**Hand-over note: portable magnetic profile gas cutter**

I visited a structural steel fabricator who cuts beam openings in floor plates by hand torch, then grinds them to fit. They want a portable magnetic profile cutter: an oxy-propane machine that follows the edge of a steel template by magnetic grip. Other fabricators in the region have asked for the same. We expect to sell 400 a year.

**Work**
- Plate 6 to 30 mm thick, lying flat, often hot and covered in scale, in yards and open sheds.
- Any outline within 600 × 200 mm from one set-up.
- Travel adjustable from 100 to 650 mm/min, both ways.
- One template comes with it, for an H-shaped hole 241 × 255 mm with 38 mm slots, ignoring the kerf.

**Fits**
- Their templates are 5 mm steel, held by two M8 bolts 64 mm apart, with inside corners down to 14 mm radius.
- Gas: oxygen at 6 bar, propane at 0.5 bar. Inlets M16 × 1.5, left-hand for fuel, following EN 560.
- Supply: 220 V, 25 W, earthed IEC C14 inlet.

**Handling**
- One person carries it: 17 kg at most without gas supply hoses. The carrying point must take 300 N.
- It travels with its template on in a van locker 900 × 450 × 700 mm.
- It must stay put on the plate with nothing bolted, clamped or welded to the work, also if the mains fails. One hand frees it, with no more than 150 N.
- After a cut, the nozzle must come clear of the template without tools.

**Money**
Works cost no higher than €700.

**Our means**
We are a medium-sized welding-equipment maker with machining, gear cutting, sheet metal, welding, brazing and assembly. Regional suppliers offer mouldings, forgings, extrusions, pressings, every usual kind of casting, plating, painting and circuit boards.

The designer's answer:

## What the template fixes first

A roller that follows an inside corner of 14 mm radius must be under 28 mm in diameter. If the jet runs down the roller's axis, the cut copies the template at a constant offset, whichever way the head turns. So the torch goes through the roller.

I take a 25 mm roller. The H window then grows by 12.5 mm a side, to 266 × 280 mm with 63 mm slots.

The other hard cases are the far corners of the field, the arm stretched out sideways, and 300 N on the handle.

## Reaching 600 × 200 mm

| Choice | Option | At the brief's limits | Result |
|---|---|---|---|
| Guiding the head | Two crossed rails | 600 mm travel plus a 120 mm carriage: 720 mm of exposed ways in slag | Rejected |
| | Sliding boom | 315 mm of stroke sticks out behind, over the controls | Rejected |
| | Two free links | Closed ball bearings only | Chosen |
| Holding the base | Electromagnet | Lets go if the mains fails; a stalled drive already takes 23 of the 25 W | Rejected |
| | Permanent magnet, pried off | No power | Chosen |

The links are 220 mm and 234 mm, the second with a 20 mm offset that lets the elbow fold further. The jet reaches from 130 to 455 mm. With the field's near edge at 135 mm, its far corner lies at √(300² + 335²) = 450 mm. The inner link halts short of the control box, so the field lies 10 degrees askew.

Neither joint has a motor. The shoulder runs on two 6004 bearings with centres 45 mm apart. The arm's moment of about 17 N m loads them with 17/0.045 = 0.4 kN. The elbow has two 6001 bearings.

## Staying down, letting go

Three ferrite blocks between four steel poles should pull about 650 N. Two splayed legs widen the stance; they swing out to 60 degrees to clear the full field. The line from a foot to the outer pole corner passes 32 mm from the magnet's centre, so the magnet resists 650 × 0.032 = 21 N m. The sideways arm leaves about 9 N m to hold, by estimate.

A lever with two heels pries the foot up. The feet are the fulcrum, so the heels need 650 × 276/307 = 584 N. They act 10.2 mm from the pivot and the middle of the hand about 100 mm from it: 60 N, plus a little for weight. Past 56 degrees the heels go over centre and the lever stays up.

## A magnetic roller with a torch inside

From the inside out: a 15 mm torch tube, 1 mm of clearance, a 17 mm bore and a 25 mm tread. A fixed ring magnet above sends its flux through a steel pole cone into the roller. It is samarium-cobalt, rated for 300 °C, because the flame is near. The spindle is stainless 304; ordinary steel would short the poles. A brass scraper 0.3 mm off the roller keeps scale out, where rubber would burn.

I estimate 25 to 40 N of pull and 8 to 14 N of grip. At the field's far corner, a radial pull has only 34 mm of leverage on the elbow. Drag of 0.2 N m there would use 0.2/0.034 = 6 N. This is the tightest margin in the machine: at 8 N of grip it leaves 2 N for the hoses and cable. If they take more, the ring magnet must be made stronger.

## Turning it slowly

650 mm/min needs 650/(25π) = 8.3 rpm. A catalogue 24 V gearmotor gives 35 rpm and 0.7 N m. Gears of 17, 42 and 61 teeth bring that to 9.8 rpm, or 766 mm/min.

The roller gets 0.7 × 3.59 × 0.9 = 2.3 N m. At 14 N of grip it can use only 14 × 0.0125 = 0.18 N m, so it slips before the motor labours.

The motor shaft stands 64.8 mm from the torch. A single gear pair at that distance would need a wheel 101 mm across; the idler keeps the case 60 to 64 mm wide.

Stalled at 1 A, the motor would take 24 W. With 1 W for lamp and board, and a supply that is 80% efficient by estimate, the mains would give (24 + 1)/0.8 = 31 W. The speed board therefore limits the motor to 0.7 A: (17 + 1)/0.8 = 23 W. Its stall torque falls from 2 to about 1.4 N m, or 4.5 N m at the roller.

The roller screws onto the spindle and is tightened to 15 N m, over three times the 4.5 N m at stall, so reversing can't undo it.

## Getting the nozzle out of a closed window

The roller itself hangs below the template's top, and the 21 mm nozzle nut can't pass its bore. Drawing the torch upward therefore frees nothing. The whole head hinges instead, 113 mm from the torch, and a sprung plunger holds it at 33 degrees. With the torch first drawn up in its clamp, the tip then stands about 27 mm above the template, but it has swung 74 mm outward. The head must first be brought to a wide part of the window.

A small window has no such part. There the template itself is freed and slides those 74 mm along with the nozzle. One hand must hold it level meanwhile, as the pad carries only its end, and loses that after 47 mm. Hexagon bolts would need a spanner for that, so two M8 wing screws hold it. The nozzle nut, 24.4 mm over its corners, leaves the template at 13 degrees. It then takes up 24.4/cos 13° + 4.8 × tan 13° = 26 mm, and corners of 14 mm radius make every window at least 28 mm wide.

For cutting, the torch slides in a clamp, which sets the tip 3 to 21 mm above the plate.

## Gas

Propane at 0.5 bar can't be relied on to enter a mixture fed from 6 bar oxygen. A 0.7 mm oxygen jet blows through a 2.5 mm throat and draws it in. The mixture runs down the torch tube, round a separate cutting-oxygen tube. Premixed gas allows a slim two-land nozzle, whose M16 seat passes the roller.

A flashback arrestor comes fitted on each inlet, as one left to the user may be missing when a flame runs back. Its far end repeats the M16 × 1.5 thread, left-hand for fuel.

## Pieces at 400 a year

| Pieces | Material | Process |
|---|---|---|
| Base, inner link, knuckle, head bracket, gear case and cover | A356 | Sand cast, about 1.5° draft, functional faces machined |
| Valve body | Brass CC754S | Investment cast, drilled |
| Template, pole plates, lever plates | S235 | Laser cut; stirrup bent |
| Legs; handle | S235 | Sawn and milled; rod bent |
| Magnet barrel, motor cover | 6061-T6 | Turned |
| Roller, wheel, pinion; idler | C45; phosphor bronze | Turned; gears hobbed |
| Nozzle seat, unions, scraper | Brass C360 | Turned |
| Control box, inlet hood; panel | DC01; 5052-H32 | Laser cut; box and hood bent |
| Valve knobs | PA6-GF30 | Injection moulded |

The €700 limit settles the large pieces. Six die-casting tools can't be spread over 400 machines, and milling from solid turns most of each block to swarf. It also favours ferrite in the foot, unpowered joints and a stock motor.

## Hoses, wiring, assembly and service

The 700 mm locker height lets two hoses and the head cable arch freely over the joints, so none of them passes through a bearing. Chassis, hood, panel and head are each earthed.

Vents would let rain into the control box, so it has none. At stall about 6 W stays inside; over 0.1 m² of wall that is some 10 K, by estimate. A hood welded over the mains inlet stands out 45 mm and keeps off rain that slants up to 45 degrees. The toggle switches have sealed bushes, and grease fills the potentiometer's. Silicone closes the seams, the bend reliefs, the panel's edge and the rim of each part that sits in a wall. Grease and silicone aren't in the model yet.

The magnet foot is built first, then base, legs and template. The arm is assembled separately and lowered onto the shoulder pin; cap and handle follow. The head is built and pinned to its bracket. The torch is brazed, straightened and leak-tested, then passed through the roller before its nozzle goes on. Box and hoses come last.

To change the roller, the nozzle is taken off, the torch is drawn out and a 17 mm hexagon key holds the spindle, so the gears carry no load.

## Check against the brief

| Target | Verdict |
|---|---|
| 600 × 200 mm | Met: reach 130 to 455 mm, field 10° askew |
| H-shaped hole, 14 mm corners | Met: roller radius 12.5 mm |
| 6 to 30 mm plate | Nozzle is rated for it; cuts to be tested |
| 100 to 650 mm/min | Top met at 766, both ways by the direction switch; slow end to be tested under load |
| Following the template | Grip to be tested at the far corners, hoses on |
| Staying put | 21 against 9 N m by estimate; pull to be tested on hot, scaled 6 mm plate, where it must stay above 9/0.032 = 280 N |
| Release under 150 N | About 60 N plus weight; to be tested with the pull |
| 300 N carrying load | Met: 78 MPa in the handle at its cross hole, about double at the hole's edge, and about 430 N on the worst M4 cap screw, or 49 MPa; even mild steel yields only at 235 MPa |
| One person carries it | Missed: the arm doesn't lock, and the machine hangs aslant |
| 17 kg | About 15.7 kg as modelled; to be weighed with locking pins on |
| Locker | Fits as modelled, at about 785 × 380 × 590 mm with the arrestors on; to be checked again with the arm locked |
| Nozzle clear without tools | Met: in wide windows the head lifts; in small ones two wing screws free the template first |
| Template and gas connections | Met: two M8 screws 64 mm apart; inlets M16 × 1.5, left-hand for fuel |
| 220 V, 25 W | Earthed C14 inlet and 220 V met; 25 W not shown, as the 23 W at stall, with the motor limited to 0.7 A, rests on an estimated efficiency. The input must be measured, and the limit lowered if it is over |
| Hot plate, yards and open sheds | Heat at the magnet foot to be tested; missed in rain, as the fuse holder's cap isn't sealed; the control box is otherwise closed once grease and silicone are in, and is to be tested for spray and for heat inside |
| €700 | Not costed, and the two arrestors count in it; quotes must be added up before release; sand castings, ferrite and a stock motor serve it |

Weak spots:
- Off the magnet, the machine tips with the arm swung out: sideways, or forward over its feet when the legs stand at 60 degrees. The arm must be folded, with the head over the template, before the lever is thrown, and stay so on a bench. The locking pins asked for below must hold it there; a pose that stands at every splay of the legs, and fits the locker, has to be worked out.
- There is no emergency stop; the direction switch's middle position stops travel. A risk assessment must show that this is enough, or a latching stop button must be added.
- Rain can get in at the fuse holder's cap and reach live contacts. A holder with a sealed cap must replace it.
- The arm has no lock for carrying, and the grip doesn't lie over the centre of mass, so the machine hangs aslant. Locking pins at shoulder and elbow must hold the arm; the grip must then move over the centre of mass, and the handle's stress be worked out again.

To the buyer: the model that follows doesn't have the locking pins, the moved grip, the sealed fuse holder, or the grease and silicone yet. All of them must be in before we release it.

design.py (build123d, millimetres) builds the pieces and their assembly, and ends with product, the parts list, where each made piece names the folder of its shop programs. Its other words: bodies: what moves as one, the first standing still; joins: how the copies of a body hold; joints: a tree, each at 0 in the pose drawn; after: joints that move first; holds_by: the pair that keeps a setting, or hand, or load; stops: copies that meet at the end of a range; couples: gears, screws, belts and cables; cables: drawn only; order: each copy with the way it comes from, and how far; show: about six seconds of the product at work; stands: false if it is held, hung or bolted down; mounted: what a wall, door or bench holds; in_place: wound, tied or threaded where it sits; yearly: how many are made in a year; spec: the ratings, loads, sizes and flows of such a product; drives: what moves each axis; tools: tool points with their payload. Part 1 of 5:

FILE: design.py
"""Portable magnetic template gas cutter.

A magnet foot holds the base to the plate. Two free links carry the head, whose hollow magnetic roller surrounds the torch and
crawls along the edge of a steel template. Heights (_Z) count from the plate; castings have their origin there, under their axis.
"""

import math

from build123d import *


YEARLY = 400
DRAFT, KEEL_BLEND = 1.5, 2.5  # degrees on the sand castings; inside radius at the ribs under the base
LEAD_IN = 0.5  # chamfer at bores and shaft ends
PRESS = 0.03  # interference of pressed pieces
TIGHT, EASY = -0.02, 0.03  # reamed holes that grip a dowel or bearing, and that let it in by hand
BRAZE_GAP = 0.1
PITCH = {3: 0.5, 4: 0.7, 5: 0.8, 6: 1, 8: 1.25, 16: 2}  # ISO coarse threads
CLEAR = {3: 3.4, 4: 4.5, 5: 5.5, 6: 6.6, 8: 9}  # their clearance holes
SINK = {3: 6.8, 4: 9, 6: 13.5}  # countersinks for ISO 10642 heads

INNER_REACH, OUTER_REACH, ROD_OFFSET = 220, 234, 20
ROLLER_POSE_Y, ROLLER_PLAY = 67, 0.02
SHOULDER_SWING = (69, 250)  # the inner link at its stops; it halts short of the box, so the 600 x 200 field lies 10 degrees askew
ELBOW_SWING = (5.7, 152)  # bend of the rod at its stops
LIFT_SWING, LEVER_SWING = 35, 65
TORCH_DROP, TORCH_RISE, VALVE_TRAVEL = 17, 1, 2

# Base, legs and template
DECK_Z, DECK_T, DECK_W, DECK_WAIST = 60, 8, 104, 78
DECK_FLARE_X, DECK_FLARE, DECK_WAIST_R, DECK_TAIL_X, DECK_TAIL = (-48, 62), 32, 100, 136, 24
PAD_X, PAD_L, PAD_W, PAD_R, PAD_Z = -59, 46, 112, 14, 75
PEDESTAL_D, PEDESTAL_Z, PEDESTAL_BLEND = 56, 109, 4
POST_X, POST_L, POST_W, POST_SCREWS = 115, 40, 44, (105, 125)
KEEL_W, KEEL_Z = 8, 49
BOX_SEATS, BOX_SEAT_D = [(x, y) for x in (70, 108) for y in (-40, 40)], 14
LEG_PIVOT_X, LEG_BOSS_D, LEG_Z, LEG_SPLAY = 14, 30, 55, 25
LEG_W, LEG_T, LEG_HEEL, LEG_L, LEG_LAP, LEG_FOOT = 25, 10, 13, 200, 34, 188  # lap, length and feet
LEG_SWING = (15.5, 140)  # splay at which a leg meets its fellow, and the keel
LEG_LAND_X, LEG_LAND_W = -8, 68  # the legs bear on this land when they are swung out to 60 degrees, clear of the 600 x 200 field
TEMPLATE_T, TEMPLATE_X, TEMPLATE_W = 4.76, (-482, -130), 360
TAB_X, TAB_W, TAB_WINDOW_X, TAB_WINDOW_W = -35, (170, 108), (-128, -94), (82, 44)
WINDOW_X, WINDOW_L, WINDOW_W, SLOT_W, WINDOW_R = -309, 266, 280, 63, 14
TEMPLATE_BOLTS, CORNER_HOLE_D, CORNER_HOLE_IN = [(-66, -32), (-66, 32)], 8, 10

# Magnet foot and release lever
FOOT_X, FOOT_L, FOOT_W, FOOT_Z, FOOT_R, FOOT_EDGE = 128, 90, 70, (1, 38), 4, 3
POLE_X, POLE_L, POLE_T, POLE_H, POLE_COUNT, FERRITE_T, FERRITE_H = 120, 54, 6.35, 25, 4, 10, 22
POCKET_L, POCKET_W, POCKET_R = 63, 57, 5
LEVER_X, LEVER_Z, LEVER_T, LEVER_BEND, LEVER_H = 162, 15, 3.04, 3, 26
LEVER_WEB, LEVER_TIP, LEVER_FLOOR_X, LEVER_GAP = 51, -25, 13, 1  # from the pivot
HEEL_AT, HEEL_D, HEEL_H, HEEL_SHANK, HEEL_RECESS, WELD_GAP = (-11, -7.5), 13, 7, 5, (5, 2.5), 0.2
BUSH_D, BUSH_BORE, BUSH_FLANGE, BUSH_L, PIVOT_HOLE_D = 9, 6.1, 14, 4.4, 9.3
TONGUE_L, TONGUE_W, TONGUE_TIP, TONGUE_T, TONGUE_Z = 88, 36, 16, 4.76, -6.5
LEVER_STOP_D, LEVER_STOP_L = 6, 20

# Shoulder, all inside
SHOULDER_BEARING = (20, 42, 12, 27)  # 6004: bore, outside, width, inner ring
SHOULDER_BEARING_Z = (121, 166)
PIN_SOCKET, PIN_COLLAR_D, PIN_SCREW_SINK = 30, 26, 16
CENTRING_L, CENTRING_PLAY = 12, 0.6  # a collar keeps each bearing spacer on the axis until its pin or housing is on
BOSS_D, BOSS_Z, BOSS_LIP_D, BOSS_RELIEF_D = 54, (113, 197), 28, 36
SWING_R, SWING_W, SWING_DEPTH, SHOULDER_STOP_D, SHOULDER_STOP_L = 20.5, 8.6, 4, 8, 24
CAP_T, CAP_SCREW_R, CAP_EAR_D, CAP_EAR_Z, CAP_HUB_L, CAP_SKIRT_BORE = 5, 26.5, 11, 172, 11, 36
EAR_ANGLES = (60, 180, 300)
HANDLE_D, HANDLE_Z, HANDLE_BEND, HANDLE_GRIP, HANDLE_THREAD, HANDLE_POSE = 16, 373, 24, 120, 35, -93
HANDLE_HOLE_D, HANDLE_HOLE_Z = 4, 238

# Inner link and elbow
BEAM_W, BEAM_ROOT_Z, BEAM_TAPER_X, WEB_T, FLANGE_T, WEB_END_X = 40, 125, 185, 7, 6, 179
ROD_Z, FORK_H, FORK_GAP, THROAT, FORK_PAD_D, FORK_SEAT = 150, 66, 44, 31, 24, 1
ELBOW_BEARING = (12, 28, 8, 17.1)  # 6001
KNUCKLE_D, KNUCKLE_H, KNUCKLE_BOSS_D, KNUCKLE_NOSE, KNUCKLE_LAND_D = 38, 36, 33, 37, 22
KNUCKLE_SEATS = KNUCKLE_H + 2
FORK_BORE, FORK_PLAY, ELBOW_SPACER_D = 17, 1.5, 16.5
ELBOW_HEAD_D, ELBOW_HEAD_H, ELBOW_HEAD_GAP, ELBOW_THREAD_L = 22, 3, 0.3, 12
ELBOW_WASHER_D, ELBOW_WASHER_T = 28, 4
ELBOW_RELIEF_D, ELBOW_SLOT_W, ELBOW_SLOT_DEPTH = 6.2, 2.4, 1.5
ELBOW_STOP_R, ELBOW_STOP_ANGLE, ELBOW_STOP_D, ELBOW_STOP_L = 25, 34, 6, 60
ROD_D, ROD_PLAY, ROD_BORE, ROD_SOCKET, ROD_FLAT, ROD_FLAT_L = 25, 0.04, 17, 28, 1, 20
KNUCKLE_SCREWS_X = (-30, -21)

# Head bracket and hinge: x counts from the torch toward the elbow
HINGE_X, HINGE_Z, HINGE_R, HINGE_PIN_D, NOSE_L, NOSE_R = 113, 190, 9, 8, 12, 4
BRACKET_X, BRACKET_Z, BRACKET_W, BRACKET_CORE_W, BRACKET_FLANGE = (103, 138), (129, 187), 52, 34, 6
BRACKET_HEEL_R, BRACKET_NOSE_X, BRACKET_NOSE_D, LUG_W, LUG_CORNER_R = 15, 141, 33, 20, 3.2
LEDGE_Z = HINGE_Z - NOSE_L * math.sin(math.radians(LIFT_SWING)) - NOSE_R  # the case's nose meets it when the head is lifted
GUSSET_T, LEVEL_X, LEVEL_BOSS_D, LEVEL_BOSS_Z, ROD_SCREW_X, ROD_SEAT_Z, SEAT_FACE_D = 9, 60, 14, 168, 130, 186.5, 9.5
GUSSET_Z = LEDGE_Z - 1
REST_D, REST_T, REST_SINK, REST_SHANK_D, REST_SHANK_L = 10, 1.5, 0.5, 5, 3  # steel pad over the levelling screw
LATCH_X, LATCH_Z, LATCH_GAP, LATCH_EAR, LATCH_FACE_D = 90, 164, 1.5, (20, 8, 25.5), 16  # ear: width, and y of its flanks

# Gear case, cover and drive
CASE_Z, CASE_D, CASE_W, CASE_END_X, CASE_FLOOR, CASE_WALL = (181, 200), 64, 60, 104, 4, 5.5
CASE_SCREWS, CASE_EAR_D, CASE_DOWEL_X, CASE_DOWEL_D, CASE_ROOM_X, CASE_SLOT_X = [(-33, 0), (98, -23), (98, 23)], 13, 94.5, 4, 87, 100.5
NECK_D, NECK_Z, NECK_BORE, NECK_SCREW_Z, WHEEL_HOLE_D, WHEEL_ROOM_D = 58, 162, 46, 172, 33, 56
MODULE, WHEEL_TEETH, IDLER_TEETH, PINION_TEETH, BACKLASH, GEAR_Z = 0.8, 61, 42, 17, 0.08, (187, 193)
IDLER_X = MODULE * (WHEEL_TEETH + IDLER_TEETH) / 2
PINION_X = IDLER_X + MODULE * (IDLER_TEETH + PINION_TEETH) / 2
WHEEL_HUB_D, IDLER_HUB_D, IDLER_PIN_D, IDLER_SEAT_Z, PINION_HUB_D, PINION_SCREW_Z = 31, 14, 6, 186.5, 11.4, 196.3
GEAR_END_PLAY, KEY_W, KEY_L, KEY_Z = 0.4, 3, 10, 187
MOTOR_D, MOTOR_GEARS_L, MOTOR_CAN_D, MOTOR_CAN_L, MOTOR_ECCENTRIC, MOTOR_RING = 37, 26.5, 34.5, 70, 7, 31
MOTOR_SHAFT_D, MOTOR_FLAT, MOTOR_SHAFT_L, MOTOR_FLAT_L, MOTOR_BOSS_D, MOTOR_BOSS_H = 6, 5.5, 21, 12, 12, 6
MOTOR_X, MOTOR_Z, MOTOR_RPM, MOTOR_TORQUE, MOTOR_STALL = PINION_X + MOTOR_ECCENTRIC, 207.5, 35, 0.7, 1.4  # stalled at the speed board's limit of 0.7 A
COVER_T, COVER_SEAT_Z = 6, 205
TOWER_D, TOWER_Z, TOWER_BORE, TOWER_SCREW_R, TOWER_EAR_D, TOWER_EAR_Z = 57, 258, 43, 26, 9, 236
CLAMP_D, CLAMP_Z, CLAMP_EAR_X, CLAMP_EAR_W, CLAMP_SCREW_Z, SLIT_W, SLIT_Z, SLIT_SAW_D = 35, 247, -27, 18, 240, 1.5, 231, 80
CLAMP_SCREW_X, CLAMP_FLOOR_Z, CLAMP_FLOOR_BORE, CLAMP_FOOT = -20, 204, 20, (47, 218)  # conical foot: diameter, top
CLAMP_SEAT_D, CLAMP_SEAT_Y = 12.5, -14  # the wing screw's seat stands out, so that its wings clear the clamp by 3 mm
RIB_T, RIB_Z, EARTH_LUG = 8, 245, (27, 261, 20)  # x, z, diameter
SWITCH_X, SWITCH_Z, SWITCH_FACE_Y, SWITCH_BOX = 38, 225.5, -46, (46, 51)
SWITCH_ROOM, SWITCH_PLATE, SWITCH_SCREWS = (26, 36, 32), (40, 47), (32, 39)
GRIP_AT, LEAD_AT, EARTH_LEAD_AT, LEAD_HOLE_D, LEAD_SINK = (33, -31), (46, -25), (30, -16.5), 4.5, 6.5
HOOD_D, HOOD_Z, HOOD_WALL, HOOD_FLANGE_D, HOOD_FLANGE_T, HOOD_SPIGOT, HOOD_LEAD_Z = 44, 323, 2.5, 59, 4, 3, 313

# Roller cartridge
SPINDLE_BEARING = (25, 37, 7, 28.8)  # 6805
SPINDLE_BEARING_Z = (147, 174)
BARREL_D, BARREL_Z, BARREL_BORE, BARREL_LIP_Z, BARREL_LIP_D, POLE_SCREW_Z = (54, 51), 106, 43, 144, 34, 110.5
SPINDLE_Z, SPINDLE_BORE, SPINDLE_SHOULDER_D, SPINDLE_SHANK_D = (96, 196), 17, 28.5, 24.8
CIRCLIP_T, CIRCLIP_GROOVE = 1.2, (23.9, 1.3)  # DIN 471, shaft 25
SPINDLE_SOCKET = (17.1, 8)  # across flats, depth: for a 17 mm hexagon key, ISO 2936
ROLLER_D, ROLLER_Z, ROLLER_KNURL_L, ROLLER_BORE, ROLLER_THREAD, ROLLER_RELIEF = 25, (72, 118), 13, 17, (22, 1), (20.5, 2)
ROLLER_FLATS, ROLLER_FLAT_Z, ROLLER_PILOT_D, ROLLER_PILOT_PLAY, ROLLER_THREAD_Z = 22, (85, 95), 19.5, 0.08, 108
RING_MAGNET, POLE_D, KEEPER_T, KEEPER_BORE, FILLER_BORE = (42, 31, 21), BARREL_BORE - 0.06, 8, 29, 25.4
POLE_RING_Z, POLE_CONE_D, POLE_RING_BORE = (96, 115), (40, 33), 25.6
SCRAPER_D, SCRAPER_BORE, SCRAPER_L = 29, 25.4, 4

# Torch
TIP_Z, NOZZLE_D, NOZZLE_TIP_D, NOZZLE_FLANGE_D, NOZZLE_FLANGE_Z = 20, 12, 7, 14, (57, 59)
CONE_ANGLE, CONE_D, CONE_L = 15, 11, 10  # half angle of the 30 degree nozzle seat
NUT_AF, NUT_Z, NUT_BORE, NUT_RELIEF_D, NOZZLE_THREAD = 21, (55, 71), 12.3, 16.4, (16, 1.5)
SEAT_Z, SEAT_SPIGOT_L, SEAT_THREAD_L, SEAT_GROOVE = (60, 74), 4, 10, (11.5, 63, 2.5)  # groove: diameter, z, width
SEAT_BORE, MIX_HOLE_D, MIX_HOLE_R, MIX_HOLE_COUNT = 3.5, 1.5, (4.2, 5), 6  # the holes slant outward, clear of the cone
TUBE_D, TUBE_WALL, OXYGEN_TUBE_D, OXYGEN_TUBE_WALL, TUBE_SOCKET = 15, 1.5, 5, 1, 5
SLEEVE_D, COLLAR_D, COLLAR_T = 22, 31, 6
COLLAR_ROOM_D = COLLAR_D + 1  # cut past the switch box, so that the stop collar comes down on the clamp
BODY_Z, BODY_WIDE_Z, INLET_Y, MIX_ROOM_D, MIX_ROOM_H = (298, 361), 307, 12, 13.6, 1.5
VALVE_BOSS_D, VALVE_THREAD, VALVE_DEPTH, VALVE_SEAT_D, VALVE_PORT_L = 18, (12, 1), 13, 3, 20
CUTTING_VALVE = ((-19, 0, 312), 180)  # the boss's face, and the way it looks
FUEL_VALVE = ((-11.5, -INLET_Y, 348), 180)
PREHEAT_VALVE, PREHEAT_BOSS_L = ((-4.3, 27.7, 323), 102), 12
FUEL_BULGE_D, FUEL_BULGE_X = 18, 21
BONNET_AF, BONNET_THREAD_L, BONNET_HEX_L, BONNET_NECK_D, BONNET_L, BONNET_BORE = 16, 9, 7, 11, 11, 5
SEALING_RING, VALVE_FACE_D = (15.5, 12.2, 1.5), 19  # DIN 7603
STEM_THREAD, STEM_THREAD_Z, STEM_D, STEM_SHANK_D, STEM_TIP_D, STEM_CONE_L, STEM_FLATS = (6, 1), (-9, -1), 4.9, 4.5, 1, 5, 3.5
O_RING, O_RING_Z, O_RING_GROOVE = (5, 1.5), 6, (7.4, 2)
WHEEL_D, WHEEL_H, WHEEL_Z, WHEEL_LOBE_D, WHEEL_WALL, WHEEL_BOSS_D, WHEEL_EDGE = 30, 11, 12, 12, 2.5, 9, 1.8

# Injector: it goes in through the preheat valve's port, and its depths count from that boss's face
JET_D, JET_TIP_D, JET_NOSE_D, JET_BORE_END, JET_TIP = 0.7, 1.6, 5.5, 23.5, 28.5
JET_HEAD_D, JET_CUP_D, JET_SLOT, JET_SHOULDER, JET_THREAD, JET_THREAD_END = 10.5, 6, (1.2, 1.5), 16.5, (8, 0.75), 23
JET_RING, JET_RING_ROOM = (6.5, 1.5), (8.9, 2)
VENTURI_D, VENTURI_FLANGE_D, VENTURI_DEPTHS, VENTURI_BORE_END = 6, 7.2, (28, 29, 41), 44.5  # mouth, shoulder, end
THROAT_D, THROAT_MOUTH_D, THROAT_END, DIFFUSER_D = 2.5, 5, 35, 3.6
PASSAGE_PLUG_X, PASSAGE_PLUG_D, PASSAGE_PLUG_T = 5, 8, 2.5

# Hose unions M12 x 1.25 with 60 degree cones, and gas inlets M16 x 1.5; all are left-handed for fuel, as EN 560 asks
UNION_THREAD, UNION_L, UNION_SPIGOT, UNION_BORE, UNION_MOUTH = (12, 1.25), 14, (9, 5), 5, 9
INLET_THREAD, INLET_L, INLET_SPIGOT, INLET_BORE, INLET_MOUTH = (16, 1.5), 18, (12, 6), 6, 12
HOSE_D, HOSE_END_L, HOSE_NUT_AF, HOSE_NUT_Z, HEAD_CABLE_D = 14, 40, 17, (6, 21), 7
SLEEVE_CRIMPS, CRIMP_W = (28, 32, 36), 1.2
ARRESTOR_D, ARRESTOR_L, ARRESTOR_NUT_AF, ARRESTOR_NUT_Z = 24, 72, 19, (6, 24)  # its length ends at the shoulder of its own inlet end
MANIFOLD_X, MANIFOLD_Z, MANIFOLD, MANIFOLD_PORTS, MANIFOLD_OUT_Y = 140.5, 239, (54, 24, 34), 33, 12
MANIFOLD_IN_Z, MANIFOLD_SCREWS = 8, [(-8, -9), (8, -9)]

# Control box
BOX_X, BOX_Z, BOX_W, BOX_L, BOX_FRONT_H, BOX_SLOPE = 113, 69, 116, 164, 122, 21
SHEET_T, SHEET_BEND, BOX_GAP = 1.9, 2, 0.1
BOX_MID_H = BOX_FRONT_H + BOX_L / 2 * math.tan(math.radians(BOX_SLOPE))
BOX_REAR_H = 2 * BOX_MID_H - BOX_FRONT_H
BOX_INSIDE_W = BOX_W - 2 * (SHEET_T + BOX_GAP)
BOX_FLANGE_W, BOX_FLANGE_Z, BOX_RELIEF, BOX_SCREW_Y, BOX_SCREW_Z = 23, (4, 88), 2, 67, 12
PANEL_T, PANEL_SIZE, PANEL_SCREWS, PANEL_OPENING = 1.52, (102, 166), (90, 148), (82, 132)
TOGGLE_AT, KNOB_AT, LAMP_AT, FUSE_AT = (12, 37), (12, -21), (-27, 14), (-27, -26)
DIAL_R, DIAL_TICKS, DIAL_SWEEP, TICK_W, TICK_DEPTH = (19, 23), 11, 300, 0.15, 0.3
MAINS_AT, MAINS_CUT, MAINS_SCREWS, SOCKET_AT = (22, 62), (27.5, 40), 40, (-23, 100)  # from the middle of the rear wall's foot
INLET_HOOD_W, INLET_HOOD_Z, INLET_HOOD_L = 58, (40, 88), 45  # over the mains inlet
SUPPLY_X, SUPPLY_SIZE, SUPPLY_SCREWS = 28, (78, 51, 28), 55
SUPPLY_SCREW_IN = 2  # a screw that enters the supply's base any deeper can touch live parts
FLOOR_STUD_AT, HOOD_STUD_AT, PANEL_STUD_AT = (10, 62), (4, 20), (-27, -52)  # earth studs; paint and anodising are masked off round them
BOARD_X, BOARD_SIZE, BOARD_HOLES, BOARD_T, STANDOFF_L = -27, (46, 64), (38, 56), 1.6, 10

# Bought parts
HEX_HEAD = {5: (8, 3.5), 8: (13, 5.3)}  # ISO 4017: across flats, height
PAN_HEAD = {3: (5.6, 2.4), 4: (8, 3.1), 5: (9.5, 3.7)}  # ISO 7045
BUTTON_HEAD = {6: (10.5, 3.3, 4), 8: (14, 4.4, 5)}  # ISO 7380: diameter, height, key
CLINCH_NUT, CLINCH_SHANK_L = {3: (4.2, 6.3, 1.5), 4: (5.4, 7.9, 2)}, 0.9  # hole, diameter, height
NUT = {4: (7, 3.2), 5: (8, 4.7), 16: (24, 14.8)}  # ISO 4032
THIN_NUT = {8: (13, 4)}  # ISO 4035
DOME_NUT = {3: (5.5, 6), 8: (13, 16)}  # DIN 1587
WASHER = {3: (7, 3.2, 0.5), 4: (8, 4.3, 0.8), 6: (12, 6.4, 1.6), 8: (16, 8.4, 1.6)}  # ISO 7089; the M4 is DIN 6798
LARGE_WASHER = (24, 8.4, 2)  # ISO 7093
WINGS = {5: (26, 13, 11, 2.8), 8: (39, 20, 16, 4.4)}  # DIN 316: span, height, boss, thickness
PLUNGER_THREAD, PLUNGER_THREAD_L, PLUNGER_HEX, PLUNGER_PIN_D, PLUNGER_TRAVEL, PLUNGER_KNOB = (10, 1), 17, (13, 6), 5, 5, (21, 20)
TOGGLE_CASE, TOGGLE_BUSH_L, TOGGLE_PIVOT_Z, TOGGLE_BAT_L, TOGGLE_TILT, TOGGLE_TAG_L = (29, 19, 20), 12, 7.8, 21.7, 13, 8
REVERSING_TAGS = [(x, y) for x in (-9.5, 0, 9.5) for y in (-5.25, 5.25)]
POT_D, POT_DEPTH, POT_BUSH_L, POT_SHAFT_L, POT_LUGS, POT_LUG_AT = 16.5, 8.5, 7, 20, (-5, 0, 5), (-17.5, -3.55)
KNOB_SKIRT, KNOB_GRIP, KNOB_Z, KNOB_POSE = (33, 10), (22, 24), 3, 120  # diameter, height
LAMP_HEAD, LAMP_BARREL_L, LAMP_LEADS = (14, 6), 24, (-2.4, 2.4)
FUSE_CAP, FUSE_BARREL_L, FUSE_TAGS, FUSE_TAG_L = (16, 12), 30, (-3.5, 3.5), 6
MAINS_FLANGE, MAINS_DEPTH, MAINS_PINS_Y, MAINS_SWITCH_Y, MAINS_TAG_L, ROCKER_TILT = (31, 44, 3), 24, -9.8, 10.5, 8, 9
MAINS_PINS = [(-7, MAINS_PINS_Y - 2), (7, MAINS_PINS_Y - 2), (0, MAINS_PINS_Y + 2)]  # IEC 60320 C14: live, neutral, earth
MAINS_SWITCH_TAGS = [(x, MAINS_SWITCH_Y + y) for x in (-4, 4) for y in (-3.5, 3.5)]
SUPPLY_STEP, SUPPLY_TERMINALS = 14, [(32, -3.5 + 7.62 * k, 17.5) for k in range(-2, 3)]  # L, N, earth, minus, plus
SOCKET_FRONT, SOCKET_BACK, SOCKET_PIN_R, SOCKET_CUP_L, PLUG_L = 11.5, 7.5, 3.8, 4.5, 39  # GX16
GRIP_D, GRIP_H, GRIP_THREAD_L, MOTOR_LEAD_D, MOTOR_TAG_Y, MOTOR_TAG_L, WIRE_D = 20, 9, 7, 4, 11, 6, 1.5
TERMINAL_T, TERMINAL_L, TAG_T, TAG_L = 0.75, 17, 0.5, 10
TIE_W, TIE_T, TIE_SEATS = 3.6, 1.2, [(-7.1, 0, HOSE_D), (7.1, 0, HOSE_D), (0, 8, HEAD_CABLE_D)]
BOARD_PLUGS = {"J1": (8, 25, 2), "J2": (-8, 25, 2), "RV1": (-6, -25, 3), "J3": (8, -25, 2)}  # JST XH: middle, poles
PLUG_PITCH = 2.5

UP, DOWN, LEFT, RIGHT, FRONT, BACK = (0, 0, 1), (0, 0, -1), (-1, 0, 0), (1, 0, 0), (0, -1, 0), (0, 1, 0)
LOW, HIGH = (Align.CENTER, Align.CENTER, Align.MIN), (Align.CENTER, Align.CENTER, Align.MAX)
POINT = 1 / math.tan(math.radians(59))  # height of a drill's point, in radii


# ---------------------------------------------------------------- sketches and features that many pieces share


def polar(radius, angle, x=0, y=0):
    return x + radius * math.cos(math.radians(angle)), y + radius * math.sin(math.radians(angle))


def arm_angles(x, y):
    """The direction of the inner link and the bend of the rod that bring the torch over a point."""
    outer = math.hypot(OUTER_REACH, ROD_OFFSET)
    bend = math.acos((x**2 + y**2 - INNER_REACH**2 - outer**2) / (2 * INNER_REACH * outer))
    shoulder = math.atan2(y, x) - math.atan2(outer * math.sin(bend), INNER_REACH + outer * math.cos(bend))
    return math.degrees(shoulder) % 360, math.degrees(bend + math.atan2(ROD_OFFSET, OUTER_REACH))


def outline(*points, plane=Plane.XY, radius=0):
    with BuildSketch(plane) as sketch:
        turning = sum(a[0] * b[1] - b[0] * a[1] for a, b in zip(points, points[1:] + points[:1]))
        Polygon(*(points if turning > 0 else points[::-1]), align=None)
        if radius:
            fillet(sketch.vertices(), radius)
    return sketch.sketch


def rounded(xs, ys, radius=0, plane=Plane.XY):
    return outline((xs[0], ys[0]), (xs[1], ys[0]), (xs[1], ys[1]), (xs[0], ys[1]), plane=plane, radius=radius)


def belt(*circles, plane=Plane.XY):
    """The outline of a belt laid round circles (x, y, radius), which are given counter-clockwise."""
    touches = []
    for (x, y, r), (u, v, s) in zip(circles, circles[1:] + circles[:1]):
        out = math.degrees(math.atan2(v - y, u - x) - math.acos((r - s) / math.hypot(u - x, v - y)))
        touches.append(out)
    with BuildSketch(plane) as sketch:
        with BuildLine():
            for k, (x, y, r) in enumerate(circles):
                u, v, s = circles[(k + 1) % len(circles)]
                CenterArc((x, y), r, touches[k - 1], (touches[k] - touches[k - 1]) % 360)
                Line(polar(r, touches[k], x, y), polar(s, touches[k], u, v))
        make_face()
    return sketch.sketch


def section(*points):
    """Half the section of a round piece through points (diameter, z)."""
    points = [p for k, p in enumerate(points) if p != points[k - 1]]
    return outline(*[(d / 2, z) for d, z in points], plane=Plane.XZ)


def steps(start, *lengths, bore=0):
    """Half the section of a stepped round: it starts at a height and goes on by (diameter, height where that ends)."""
    points, z = [(bore, start)], start
    for d, end in lengths:
        points += [(d, z), (d, end)]
        z = end
    return section(*points, (bore, z))


def rims(part, *circles):
    """The round edges (diameter, z) about the axis."""
    found = [e for e in part.edges().filter_by(GeomType.CIRCLE) if math.hypot(e.arc_center.X, e.arc_center.Y) < 1e-3]
    return [e for e in found if any(abs(2 * e.radius - d) < 1e-3 and abs(e.arc_center.Z - z) < 1e-3 for d, z in circles)]


def feet(part, z):
    """The edges where ribs stand on the level face at a height."""
    return [edge for face in part.faces().filter_by(Plane.XY) if abs(face.center().Z - z) < 1e-3 for wire in face.inner_wires() for edge in wire.edges()]


def drafted(sketch, ahead, behind=0, edge=0, draft=DRAFT):
    """A sketch on the parting plane, drawn out to one or both sides with draft, and its outer edges rounded."""
    parting = Plane(sketch.face())
    with BuildPart() as solid:
        for amount, side in ((ahead, 1), (behind, -1)):
            if amount:
                with BuildPart(mode=Mode.PRIVATE) as half:
                    extrude(parting.to_local_coords(sketch.face()), amount, taper=draft)
                    if edge:
                        fillet(half.edges().group_by(Axis.Z)[-1], edge)
                add(half.part if side > 0 else half.part.mirror(Plane.XY))
    return parting * solid.part


def hexagon(across_flats, z0, z1):
    with BuildPart() as bar:
        with BuildSketch(Plane.XY.offset(z0)):
            RegularPolygon(across_flats / 2, 6, major_radius=False)
        extrude(amount=z1 - z0)
        corner, edge = across_flats * 1.16, min(across_flats * 0.06, (z1 - z0) / 4)
        revolve(section((0, z0), (across_flats - 0.2, z0), (corner, z0 + edge), (corner, z1 - edge), (across_flats - 0.2, z1), (0, z1)), mode=Mode.INTERSECT)
    return bar.part


def plain(at, along, d, depth, **more):
    return {"at": tuple(at), "along": tuple(along), "d": d, "depth": depth, **more}


def tapped(at, along, size, length, pitch=None, depth=None):
    fine = {"pitch": pitch} if pitch else {}
    pitch = pitch or PITCH[size]
    return plain(at, along, round(size - pitch + 0.001, 1), depth or length + 3 * pitch, tap=size, tap_depth=length, **fine)


def reamed(at, along, d, depth):
    return plain(at, along, round(d - 0.2, 1) if d < 13 else d - 0.5, depth, ream=d)


def between(start, end, d):
    way = Vector(end) - Vector(start)
    return plain(start, way.normalized(), d, way.length)


def drilled(holes):
    """What drills, taps, reamers and countersinks take away: threads are plain, at their major diameter."""
    tools = []
    for hole in holes:
        d, depth = hole.get("ream", hole["d"]), hole["depth"]
        mouth = [(d, 0)]
        if "tap" in hole:
            mouth = [(hole["tap"], 0), (hole["tap"], hole["tap_depth"]), (d, hole["tap_depth"])]
        if "countersink" in hole:
            mouth = [(hole["countersink"], 0), (d, (hole["countersink"] - d) / 2)]
        with BuildPart() as tool:
            revolve(section((0, 0), *mouth, (d, depth), (0, depth + POINT * d / 2)))
        tools.append(Plane(hole["at"], z_dir=hole["along"]) * tool.part.solid())
    return tools


def flat_holes(holes):
    return [Plane(h["at"], z_dir=h["along"]) * Solid.make_cylinder(h["d"] / 2, h["depth"]) for h in holes]


def gear_outline(teeth, z):
    """Involute teeth of 20 degrees, the first of them on +x."""
    pitch, involute = MODULE * teeth / 2, lambda a: math.tan(a) - a
    base, root, tip = pitch * math.cos(math.radians(20)), pitch - 1.25 * MODULE, pitch + MODULE
    half = lambda r: math.degrees((math.pi * MODULE / 2 - BACKLASH) / (2 * pitch) + involute(math.radians(20)) - involute(math.acos(min(base / r, 1))))
    flank = (max(base, root), pitch, tip)
    with BuildSketch(Plane.XY.offset(z)) as sketch:
        with BuildLine():
            for middle in [360 * k / teeth for k in range(teeth)]:
                for side in (-1, 1):
                    ThreePointArc(*[polar(r, middle + side * half(r)) for r in flank])
                    if base > root:
                        Line(polar(root, middle + side * half(root)), polar(base, middle + side * half(base)))
                Line(polar(tip, middle - half(tip)), polar(tip, middle + half(tip)))
                Line(polar(root, middle + half(root)), polar(root, middle + 360 / teeth - half(root)))
        make_face()
    return sketch.sketch


def ring(outside, bore, length, edge=0.3):
    with BuildPart() as piece:
        revolve(steps(0, (outside, length), bore=bore))
        if edge:
            chamfer(piece.edges().filter_by(GeomType.CIRCLE), edge)
    return piece.part


def collared(outside, bore, length, collar):
    """A bearing spacer with a centring collar round its middle, or inside it."""
    low, high = (length - CENTRING_L) / 2, (length + CENTRING_L) / 2
    with BuildPart() as spacer:
        add(ring(outside, bore, length))
        revolve(steps(low, (max(outside, collar), high), bore=min(bore, collar)))
        chamfer(rims(spacer, (collar, low), (collar, high)), LEAD_IN)
    return spacer.part


def band(points, thickness, radius, plane):
    """The section of a bent sheet whose outer face runs through the points, with the metal on its left."""
    ways = [(Vector(b) - Vector(a)).normalized() for a, b in zip(points, points[1:])]
    lefts = [Vector(-w.Y, w.X) for w in ways]
    inner = [Vector(p) + (a + b) * (thickness / (1 + a.dot(b))) for p, a, b in zip(points, lefts[:1] + lefts, lefts + lefts[-1:])]
    with BuildSketch(plane) as sketch:
        with BuildLine():
            FilletPolyline(*points, radius=radius + thickness)
            FilletPolyline(*inner, radius=radius)
            Line(points[0], inner[0])
            Line(points[-1], inner[-1])
        make_face()
    return sketch.sketch


# ---------------------------------------------------------------- base, legs, template

DECK_TOP_Z = DECK_Z + DECK_T
SHOULDER_STOP_AT = polar(SWING_R, 90)
BASE_HOLES_BELOW = [tapped((LEG_PIVOT_X, 0, LEG_Z), UP, 8, 17), plain((0, 0, LEG_Z), UP, CLEAR[6], PEDESTAL_Z - PIN_SOCKET - LEG_Z, countersink=PIN_SCREW_SINK)]
BASE_HOLES = [
    *[tapped((x, y, PAD_Z), DOWN, 8, PAD_Z - LEG_Z + 3, depth=PAD_Z - LEG_Z + 5) for x, y in TEMPLATE_BOLTS],
    *[tapped((x, y, BOX_Z), DOWN, 5, BOX_Z - DECK_Z + 2, depth=BOX_Z - DECK_Z + 4) for x, y in BOX_SEATS],
    *[plain((x, 0, DECK_TOP_Z), DOWN, CLEAR[6], DECK_TOP_Z - FOOT_Z[1] + 1, countersink=SINK[6]) for x in POST_SCREWS],
    reamed((*SHOULDER_STOP_AT, PEDESTAL_Z), DOWN, SHOULDER_STOP_D + TIGHT, SHOULDER_STOP_L - 5),
]


def base_casting(stock=0):
    parting = Plane.XY.offset(DECK_Z)
    half, (left, right) = DECK_W / 2, DECK_FLARE_X
    with BuildPart() as base:
        side = [(PAD_X, half), (left, half), (left + DECK_FLARE, DECK_WAIST / 2), (right - DECK_FLARE, DECK_WAIST / 2), (right, half), (DECK_TAIL_X - DECK_TAIL, half), (DECK_TAIL_X, half - DECK_TAIL)]
        with BuildSketch(parting, mode=Mode.PRIVATE) as deck:
            add(outline(*side, *[(x, -y) for x, y in side[::-1]]))
            fillet(deck.vertices().filter_by(lambda v: abs(v.Y) == DECK_WAIST / 2), DECK_WAIST_R)
            fillet(deck.vertices().filter_by(lambda v: v.X in (left, right, DECK_TAIL_X - DECK_TAIL, DECK_TAIL_X)), 12)
            fillet(deck.vertices().group_by(Axis.X)[0], 4)
        add(drafted(deck.sketch, DECK_T, edge=3))
        add(drafted(rounded((PAD_X + 10, POST_X), (-KEEL_W, KEEL_W), 3, parting), 0, DECK_Z - LEG_Z - 1, 1))
        fillet(feet(base, DECK_Z), KEEL_BLEND)
        add(drafted(rounded((LEG_PIVOT_X + LEG_BOSS_D / 2 + 8, POST_X - 8), (-KEEL_W / 2, KEEL_W / 2), 3, Plane.XY.offset(LEG_Z + 1)), 0, LEG_Z + 1 - KEEL_Z, 2))
        fillet(feet(base, LEG_Z + 1), KEEL_BLEND)
        add(drafted(rounded((PAD_X - PAD_L / 2, PAD_X + PAD_L / 2), (-PAD_W / 2, PAD_W / 2), PAD_R, parting), PAD_Z - DECK_Z + stock, DECK_Z - LEG_Z + stock))
        add(drafted(rounded((PAD_X, LEG_LAND_X), (-LEG_LAND_W / 2, LEG_LAND_W / 2), 4, parting), 0, DECK_Z - LEG_Z + stock))
        add(drafted(rounded((POST_X - POST_L / 2, POST_X + POST_L / 2), (-POST_W / 2, POST_W / 2), 6, parting), 0, DECK_Z - FOOT_Z[1] + stock))
        with Locations((LEG_PIVOT_X, 0, DECK_Z)):
            Cone(LEG_BOSS_D / 2 - 0.5, LEG_BOSS_D / 2, DECK_Z - LEG_Z + stock, align=HIGH)
        with Locations(*[(x, y, DECK_TOP_Z) for x, y in BOX_SEATS]):
            Cone(BOX_SEAT_D / 2, BOX_SEAT_D / 2 - 0.2, BOX_Z - DECK_TOP_Z + stock, align=LOW)
        revolve(section((0, DECK_TOP_Z), (PEDESTAL_D, DECK_TOP_Z), (PEDESTAL_D - 2, PEDESTAL_Z + stock), (0, PEDESTAL_Z + stock)))
        fillet(rims(base, (PEDESTAL_D, DECK_TOP_Z)), PEDESTAL_BLEND)
    return base.part


def make_base():
    bore = SHOULDER_BEARING[0]
    with BuildPart() as base:
        add(base_casting())
        revolve(steps(PEDESTAL_Z - PIN_SOCKET - 1, (bore, PEDESTAL_Z)), mode=Mode.SUBTRACT)
        chamfer(rims(base, (bore, PEDESTAL_Z)), LEAD_IN)
        add(drilled(BASE_HOLES + BASE_HOLES_BELOW), mode=Mode.SUBTRACT)
    return base.part


LEG_HOLES = [plain((0, 0, 0), DOWN, CLEAR[8], LEG_T / 2 + 1), tapped((LEG_FOOT, 0, LEG_T / 2), DOWN, 8, LEG_T + 3, depth=LEG_T + 5)]


def make_leg():
    """Two of these, one turned over, cross in a half lap."""
    with BuildPart() as leg:
        extrude(rounded((-LEG_HEEL, LEG_L), (-LEG_W / 2, LEG_W / 2)), LEG_T / 2, both=True)
        extrude(rounded((-LEG_HEEL, LEG_LAP), (-LEG_W / 2, LEG_W / 2)), LEG_T / 2, mode=Mode.SUBTRACT)
        add(drilled(LEG_HOLES), mode=Mode.SUBTRACT)
    return leg.part


def make_template():
    (far, near), half = TEMPLATE_X, TEMPLATE_W / 2
    with BuildPart() as template:
        with BuildSketch():
            add(outline((far, -half), (near, -half), (near, -TAB_W[0] / 2), (TAB_X, -TAB_W[1] / 2), (TAB_X, TAB_W[1] / 2), (near, TAB_W[0] / 2), (near, half), (far, half), radius=2))
            with Locations((WINDOW_X, 0)):  # the H of a rolled beam, larger by the roller
                Rectangle(WINDOW_L - SLOT_W, SLOT_W, mode=Mode.SUBTRACT)
                with GridLocations(WINDOW_L - SLOT_W, 0, 2, 1):
                    RectangleRounded(SLOT_W, WINDOW_W, WINDOW_R, mode=Mode.SUBTRACT)
            (a, b), (wide, narrow) = TAB_WINDOW_X, TAB_WINDOW_W
            add(outline((a, -wide / 2), (b, -narrow / 2), (b, narrow / 2), (a, wide / 2), radius=2), mode=Mode.SUBTRACT)
            with Locations(((far + near) / 2, 0)):
                with GridLocations(near - far - 2 * CORNER_HOLE_IN, TEMPLATE_W - 2 * CORNER_HOLE_IN, 2, 2):
                    Circle(CORNER_HOLE_D / 2, mode=Mode.SUBTRACT)
            with Locations(*TEMPLATE_BOLTS):
                Circle(CLEAR[8] / 2, mode=Mode.SUBTRACT)
        extrude(amount=TEMPLATE_T)
    return template.part


# ---------------------------------------------------------------- magnet foot

# One pin in the rear flank meets the lever's cheek at both ends of its swing
LEVER_STOP_AT = (LEVER_X - (LEVER_H + LEVER_STOP_D) / 2 * math.tan(math.radians(LEVER_SWING / 2)), LEVER_Z + (LEVER_H + LEVER_STOP_D) / 2)
FOOT_HOLES_TOP = [tapped((x, 0, FOOT_Z[1]), DOWN, 6, FOOT_Z[1] - POLE_H + 2, depth=FOOT_Z[1] - POLE_H + 4) for x in POST_SCREWS]
FOOT_HOLES_SIDE = [
    *[tapped((LEVER_X, side * FOOT_W / 2, LEVER_Z), (0, -side, 0), 6, 13) for side in (-1, 1)],
    reamed((LEVER_STOP_AT[0], FOOT_W / 2, LEVER_STOP_AT[1]), FRONT, LEVER_STOP_D + TIGHT, LEVER_STOP_L - 3),
]
CHEEK_Y = FOOT_W / 2 + LEVER_GAP + LEVER_T  # outer face of the stirrup
POLE_PITCH = POLE_T + FERRITE_T
POLES_Y = [POLE_PITCH * (k - (POLE_COUNT - 1) / 2) for k in range(POLE_COUNT)]  # north and south in turn, a magnet between each two


def foot_plan():
    return rounded((FOOT_X - FOOT_L / 2, FOOT_X + FOOT_L / 2), (-FOOT_W / 2, FOOT_W / 2), FOOT_R, Plane.XY.offset(FOOT_Z[0]))


def foot_pocket():
    return rounded((POLE_X - POCKET_L / 2, POLE_X + POCKET_L / 2), (-POCKET_W / 2, POCKET_W / 2), POCKET_R)


def make_magnet_case():
    with BuildPart() as case:
        extrude(foot_plan(), FOOT_Z[1] - FOOT_Z[0])
        fillet(case.edges().group_by(Axis.Z)[-1], FOOT_EDGE)
        extrude(foot_pocket(), POLE_H, mode=Mode.SUBTRACT)
        add(drilled(FOOT_HOLES_TOP + FOOT_HOLES_SIDE), mode=Mode.SUBTRACT)
    return case.part


def make_pole_plate():
    with BuildPart() as pole:
        with BuildSketch():
            RectangleRounded(POLE_L, POLE_H, 1)
        extrude(amount=POLE_T)
    return pole.part


def cheek_outline():
    """The chin is rounded about the heel stud, so that only the stud meets the plate."""
    with BuildSketch() as cheek:
        add(belt((*HEEL_AT, LEVER_H / 2 + HEEL_AT[1]), (2 * LEVER_WEB, 0, LEVER_H / 2), (LEVER_TIP + 1, LEVER_H / 2 - 1, 1)))
        Circle(PIVOT_HOLE_D / 2, mode=Mode.SUBTRACT)
        with Locations(HEEL_AT):
            Circle((HEEL_SHANK + WELD_GAP) / 2, mode=Mode.SUBTRACT)
    return cheek.sketch


def make_lever_stirrup():
    with BuildPart() as stirrup:
        extrude(band([(LEVER_TIP - 1, -CHEEK_Y), (LEVER_WEB, -CHEEK_Y), (LEVER_WEB, CHEEK_Y), (LEVER_TIP - 1, CHEEK_Y)], LEVER_T, LEVER_BEND, Plane.XY), LEVER_H, both=True)
        extrude(Plane.XZ * cheek_outline(), CHEEK_Y + 1, both=True, mode=Mode.INTERSECT)
    return stirrup.part


def make_lever_floor():
    half = CHEEK_Y - LEVER_T - WELD_GAP
    with BuildPart() as floor:
        with BuildSketch() as flat:
            add(rounded((LEVER_FLOOR_X, LEVER_WEB - LEVER_T), (-half, half)))
            fillet(flat.vertices().group_by(Axis.X)[-1], LEVER_BEND + 1)
        extrude(amount=LEVER_T)
    return floor.part


def make_lever_tongue():
    with BuildPart() as tongue:
        with BuildSketch() as flat:
            Polygon((0, -TONGUE_W / 2), (TONGUE_L, -TONGUE_TIP / 2), (TONGUE_L, TONGUE_TIP / 2), (0, TONGUE_W / 2), align=None)
            fillet(flat.vertices().group_by(Axis.X)[-1], 6)
        extrude(amount=TONGUE_T)
    return tongue.part


def make_lever_bush():
    with BuildPart() as bush:
        revolve(steps(0, (BUSH_FLANGE, LEVER_GAP - 0.1), (BUSH_D, BUSH_L), bore=BUSH_BORE))
        chamfer(rims(bush, (BUSH_D, BUSH_L)), 0.3)
    return bush.part


def make_heel_stud():
    """Comes down on the plate after 5 degrees of the lever, and has pried that end of the foot up 5 mm at the stop."""
    with BuildPart() as stud:
        revolve(steps(-LEVER_T, (HEEL_SHANK, 0), (HEEL_D, HEEL_H)))
        fillet(rims(stud, (HEEL_D, HEEL_H)), 3)
        chamfer(rims(stud, (HEEL_SHANK, -LEVER_T)), 0.3)
        add(drilled([plain((0, 0, HEEL_H), DOWN, *HEEL_RECESS)]), mode=Mode.SUBTRACT)
    return stud.part


# ---------------------------------------------------------------- shoulder

SHOULDER_SPAN = SHOULDER_BEARING_Z[1] - SHOULDER_BEARING_Z[0] - SHOULDER_BEARING[2]
SHOULDER_TOP_Z = SHOULDER_BEARING_Z[1] + SHOULDER_BEARING[2]
PIN_COLLAR_L, PIN_L = SHOULDER_BEARING_Z[0] - PEDESTAL_Z, SHOULDER_TOP_Z - PEDESTAL_Z - 0.5
PIN_HOLES = [tapped((0, 0, -PIN_SOCKET), UP, 6, 10), tapped((0, 0, PIN_L), DOWN, 8, 17)]


def make_shoulder_pin():
    """The machine hangs on it when it is carried, so a screw from below backs the press fit."""
    stub, journal = SHOULDER_BEARING[0] + PRESS, SHOULDER_BEARING[0] - 0.01
    with BuildPart() as pin:
        revolve(steps(-PIN_SOCKET, (stub, 0), (PIN_COLLAR_D, PIN_COLLAR_L), (journal, PIN_L)))
        chamfer(rims(pin, (stub, -PIN_SOCKET), (journal, PIN_L)), 1)
        add(drilled(PIN_HOLES), mode=Mode.SUBTRACT)
    return pin.part


def make_shoulder_inner_spacer():
    return collared(PIN_COLLAR_D, SHOULDER_BEARING[0] + 0.2, SHOULDER_SPAN, CAP_SKIRT_BORE - CENTRING_PLAY)


def make_shoulder_outer_spacer():
    return ring(SHOULDER_BEARING[1] - 0.2, CAP_SKIRT_BORE, SHOULDER_SPAN)


CAP_HOLES = [plain((*polar(CAP_SCREW_R, a), CAP_T), DOWN, CLEAR[4], CAP_T + 1, countersink=SINK[4]) for a in EAR_ANGLES]


def cap_plan():
    with BuildSketch() as plan:
        Circle(BOSS_D / 2)
        with Locations(*[polar(CAP_SCREW_R, a) for a in EAR_ANGLES]):
            Circle(CAP_EAR_D / 2 + 0.5)
        fillet(plan.vertices().filter_by(lambda v: abs(v.Y) > 1), 7)
    return plan.sketch


def make_shoulder_cap():
    """Its skirt clamps the bearings' outer rings; the handle screws into its hub."""
    skirt, end = SHOULDER_BEARING[1] - 0.1, SHOULDER_TOP_Z - BOSS_Z[1]
    with BuildPart() as cap:
        extrude(cap_plan(), CAP_T)
        revolve(steps(end, (skirt, 0)))
        revolve(steps(end, (CAP_SKIRT_BORE, -CAP_HUB_L), (HANDLE_D, CAP_T)), mode=Mode.SUBTRACT)
        chamfer(rims(cap, (skirt, end)), LEAD_IN)
        add(drilled(CAP_HOLES), mode=Mode.SUBTRACT)
    return cap.part


HANDLE_FOOT_Z = BOSS_Z[1] - CAP_HUB_L


def make_handle():
    height = HANDLE_Z - HANDLE_FOOT_Z
    with BuildPart() as handle:
        with BuildLine(Plane.XZ):
            FilletPolyline((0, 0), (0, height), (HANDLE_GRIP, height), radius=HANDLE_BEND)
        with BuildSketch():
            Circle(HANDLE_D / 2)
        sweep()
        chamfer(handle.faces().filter_by(GeomType.PLANE).edges(), 1)
        with Locations(Location((0, 0, HANDLE_HOLE_Z - HANDLE_FOOT_Z), (0, 90, 0))):
            Cylinder(HANDLE_HOLE_D / 2, HANDLE_D + 2, mode=Mode.SUBTRACT)
    return handle.part


# ---------------------------------------------------------------- inner link, elbow, rod

FORK_Z = (ROD_Z - FORK_H / 2, ROD_Z + FORK_H / 2)
FORK_PADS = KNUCKLE_SEATS + 2 * FORK_PLAY
ELBOW_STOP_AT = polar(ELBOW_STOP_R, 180 + ELBOW_STOP_ANGLE, INNER_REACH)
SWING_SLACK = math.degrees((SWING_W - SHOULDER_STOP_D) / 2 / SWING_R)
SWING_ANGLES = (90 - SHOULDER_SWING[1] + SWING_SLACK, 90 - SHOULDER_SWING[0] - SWING_SLACK)
FORK_MOUTHS = [((INNER_REACH, 0, FORK_Z[1] - FORK_SEAT), DOWN), ((INNER_REACH, 0, FORK_Z[0] + FORK_SEAT), UP)]
LINK_HOLES_BELOW = [reamed((*ELBOW_STOP_AT, FORK_Z[0]), UP, ELBOW_STOP_D + EASY, (FORK_H - FORK_GAP) / 2 + 2)]
LINK_HOLES = [
    *[tapped((*polar(CAP_SCREW_R, a), BOSS_Z[1]), DOWN, 4, 11) for a in EAR_ANGLES],
    reamed((*ELBOW_STOP_AT, FORK_Z[1]), DOWN, ELBOW_STOP_D + TIGHT, (FORK_H - FORK_GAP) / 2 + 2),
    reamed((INNER_REACH, 0, FORK_Z[1]), DOWN, FORK_BORE, FORK_H + 1),
]


def upright(x, d, z0, z1):
    """A round boss that lies in the parting plane of a mould which opens along y: its flat ends lean by the draft."""
    with BuildPart() as boss:
        with Locations((x, 0, z0)):
            Cylinder(d / 2, z1 - z0, align=LOW)
        add(drafted(rounded((x - d, x + d), (z0, z1), plane=Plane.XZ), d / 2 + 1, d / 2 + 1), mode=Mode.INTERSECT)
    return boss.part


def screw_ears(x, radius, d, z0, z1):
    """Three ears on such a boss; the two beside the parting are one bar, so that they draw."""
    across, out = polar(radius, EAR_ANGLES[0])
    with BuildPart() as ears:
        extrude(belt((x + across, -out, d / 2), (x + across, 0, d / 2 + 0.7), plane=Plane.XY.offset(z0)), z1 - z0)
        extrude(belt((x + across, 0, d / 2 + 0.7), (x + across, out, d / 2), plane=Plane.XY.offset(z0)), z1 - z0)
        with Locations((x - radius, 0, z0)):
            Cylinder(d / 2, z1 - z0, align=LOW)
        add(drafted(rounded((x - 2 * radius, x + 2 * radius), (z0, z1), plane=Plane.XZ), radius + d, radius + d), mode=Mode.INTERSECT)
    return ears.part

def inner_link_casting(stock=2):
    root, tip, half = BOSS_D / 2, INNER_REACH + BEAM_W / 2, BEAM_W / 2
    rise = lambda z0, z1: z0 + (z1 - z0) * (WEB_END_X - root) / (BEAM_TAPER_X - root)
    side = [(0, BEAM_ROOT_Z), (root, BEAM_ROOT_Z), (BEAM_TAPER_X, FORK_Z[0]), (tip + 2, FORK_Z[0]), (tip + 2, FORK_Z[1]), (BEAM_TAPER_X, FORK_Z[1]), (root, BOSS_Z[1] - 1), (0, BOSS_Z[1] - 1)]
    bay = [(root, BEAM_ROOT_Z + FLANGE_T), (WEB_END_X, rise(BEAM_ROOT_Z, FORK_Z[0]) + FLANGE_T), (WEB_END_X, rise(BOSS_Z[1] - 1, FORK_Z[1]) - FLANGE_T), (root, BOSS_Z[1] - 1 - FLANGE_T)]
    with BuildPart() as link:
        add(drafted(outline(*side, plane=Plane.XZ), half, half, 2))
        extrude(belt((0, 0, half + 0.5), (INNER_REACH, 0, half + 0.01)), BOSS_Z[1], mode=Mode.INTERSECT)
        recess = drafted(outline(*bay, plane=Plane.XZ.offset(half + 1), radius=4), 0, half + 1 - WEB_T / 2, 3, draft=2)
        add([recess, mirror(recess, Plane.XZ, mode=Mode.PRIVATE)], mode=Mode.SUBTRACT)
        gap = drafted(rounded((INNER_REACH - THROAT, tip + 10), (ROD_Z - FORK_GAP / 2, ROD_Z + FORK_GAP / 2), 4, Plane.XZ.offset(half + 1)), 0, half + 1)
        add([gap, mirror(gap, Plane.XZ, mode=Mode.PRIVATE)], mode=Mode.SUBTRACT)
        add(upright(INNER_REACH, FORK_PAD_D, FORK_Z[0] + FLANGE_T, ROD_Z - FORK_PADS / 2 + stock))
        add(upright(INNER_REACH, FORK_PAD_D, ROD_Z + FORK_PADS / 2 - stock, FORK_Z[1] - FLANGE_T))
        add(upright(0, BOSS_D, BOSS_Z[0] - stock, BOSS_Z[1] + stock))
        add(screw_ears(0, CAP_SCREW_R, CAP_EAR_D, CAP_EAR_Z, BOSS_Z[1] + stock))
    return link.part


def swing_groove():
    with BuildSketch(Plane.XY.offset(BOSS_Z[0])) as groove:
        SlotArc(CenterArc((0, 0), SWING_R, SWING_ANGLES[0], SWING_ANGLES[1] - SWING_ANGLES[0], mode=Mode.PRIVATE), SWING_W)
    return groove.sketch


def make_inner_link():
    seat, tip = SHOULDER_BEARING[1], INNER_REACH + BEAM_W
    with BuildPart() as link:
        add(inner_link_casting())
        extrude(rounded((-BOSS_D, tip), (-BOSS_D, BOSS_D), plane=Plane.XY.offset(BOSS_Z[0])), BOSS_Z[1] - BOSS_Z[0], mode=Mode.INTERSECT)
        revolve(steps(BOSS_Z[0], (BOSS_LIP_D, SHOULDER_BEARING_Z[0] - 2), (BOSS_RELIEF_D, SHOULDER_BEARING_Z[0]), (seat, BOSS_Z[1])), mode=Mode.SUBTRACT)
        chamfer(rims(link, (seat, BOSS_Z[1])), LEAD_IN)
        extrude(swing_groove(), SWING_DEPTH, dir=UP, mode=Mode.SUBTRACT)
        with Locations((INNER_REACH, 0, ROD_Z)):
            Cylinder(FORK_PAD_D / 2 + 1, FORK_PADS, mode=Mode.SUBTRACT)
        with Locations((INNER_REACH, 0, FORK_Z[1]), (INNER_REACH, 0, FORK_Z[0])):  # seats for washer and pin head
            Cylinder(ELBOW_WASHER_D / 2 + 0.5, 2 * FORK_SEAT, mode=Mode.SUBTRACT)
        add(drilled(LINK_HOLES + LINK_HOLES_BELOW), mode=Mode.SUBTRACT)
        add(drilled([plain(at, along, FORK_BORE - 1, 2, countersink=FORK_BORE + 2 * LEAD_IN) for at, along in FORK_MOUTHS]), mode=Mode.SUBTRACT)
    return link.part


KNUCKLE_HOLES = [tapped((x, ROD_OFFSET, ROD_Z - KNUCKLE_H / 2), UP, 5, 10, depth=12) for x in KNUCKLE_SCREWS_X]


def knuckle_casting(stock=0):
    r, back = KNUCKLE_D / 2, ROD_OFFSET + KNUCKLE_D / 2
    plan = belt((0, 0, r), (r - 16, back - 16, 16), (6 - KNUCKLE_NOSE, back - 6, 6), (6 - KNUCKLE_NOSE, ROD_OFFSET - r + 6, 6), plane=Plane.XY.offset(ROD_Z))
    rise = (KNUCKLE_SEATS - KNUCKLE_H) / 2 + stock
    with BuildPart() as knuckle:
        add(drafted(plan, KNUCKLE_H / 2, KNUCKLE_H / 2, 1.5))
        with Locations((0, 0, ROD_Z + KNUCKLE_H / 2), Location((0, 0, ROD_Z - KNUCKLE_H / 2), (180, 0, 0))):
            Cone(KNUCKLE_BOSS_D / 2, KNUCKLE_BOSS_D / 2 - rise / 20, rise, align=LOW)
    return knuckle.part


def rod_socket(x, y, way):
    """The bore for the rod, from its mouth inward, with a lead-in."""
    with BuildPart() as socket:
        revolve(section((0, -1), (ROD_D + 2 * LEAD_IN + 2, -1), (ROD_D, LEAD_IN), (ROD_D, ROD_SOCKET), (0, ROD_SOCKET)))
    return Plane((x, y, ROD_Z), z_dir=way) * socket.part


def make_knuckle():
    seat, width = ELBOW_BEARING[1] + TIGHT, ELBOW_BEARING[2]
    low, high = ROD_Z - KNUCKLE_SEATS / 2, ROD_Z + KNUCKLE_SEATS / 2
    with BuildPart() as knuckle:
        add(knuckle_casting())
        revolve(steps(low, (seat, low + width), (KNUCKLE_LAND_D, high - width), (seat, high)), mode=Mode.SUBTRACT)
        chamfer(rims(knuckle, (seat, low), (seat, high)), LEAD_IN)
        add(rod_socket(-KNUCKLE_NOSE, ROD_OFFSET, RIGHT), mode=Mode.SUBTRACT)
        add(drilled(KNUCKLE_HOLES), mode=Mode.SUBTRACT)
    return knuckle.part


ELBOW_GRIP = FORK_H - 2 * FORK_SEAT
ELBOW_SHOULDER_L, ELBOW_HEAD_Z = (ELBOW_GRIP - KNUCKLE_SEATS) / 2, -ELBOW_HEAD_GAP - ELBOW_HEAD_H


def make_elbow_pin():
    """Its shoulder floats in the fork's lower arm, so that the nut clamps the bearings' inner rings and doesn't bend the fork."""
    shoulder, shank, top = FORK_BORE - EASY, ELBOW_BEARING[0] - 0.02, ELBOW_GRIP - 0.5
    with BuildPart() as pin:
        revolve(steps(ELBOW_HEAD_Z, (ELBOW_HEAD_D, -ELBOW_HEAD_GAP), (shoulder, ELBOW_SHOULDER_L), (shank, top), (ELBOW_RELIEF_D, top + 3), (8, top + ELBOW_THREAD_L + 1)))
        chamfer(rims(pin, (ELBOW_HEAD_D, ELBOW_HEAD_Z), (shoulder, ELBOW_SHOULDER_L)), LEAD_IN)
        chamfer(rims(pin, (shank, top), (8, top + ELBOW_THREAD_L + 1)), 0.9)
        with Locations((0, 0, ELBOW_HEAD_Z)):  # a screwdriver holds it against the nut
            Box(ELBOW_HEAD_D, ELBOW_SLOT_W, ELBOW_SLOT_DEPTH, align=LOW, mode=Mode.SUBTRACT)
    return pin.part


def make_elbow_spacer():
    return collared(ELBOW_SPACER_D, ELBOW_BEARING[0] + 0.2, KNUCKLE_SEATS - 2 * ELBOW_BEARING[2], KNUCKLE_LAND_D - CENTRING_PLAY)


def make_elbow_washer():
    """Its spigot is pressed through the fork's upper arm, and stands on the bearing's inner ring."""
    spigot, bore = FORK_BORE + PRESS, ELBOW_BEARING[0]
    with BuildPart() as washer:
        revolve(steps(-ELBOW_SHOULDER_L, (spigot, 0), (ELBOW_WASHER_D, ELBOW_WASHER_T), bore=WASHER[8][1]))
        revolve(steps(-ELBOW_SHOULDER_L, (bore, 0.5)), mode=Mode.SUBTRACT)
        chamfer(rims(washer, (ELBOW_WASHER_D, ELBOW_WASHER_T)), 1.5)
        chamfer(rims(washer, (spigot, -ELBOW_SHOULDER_L)), LEAD_IN)
    return washer.part


ROD_START_X = BRACKET_NOSE_X - ROD_SOCKET
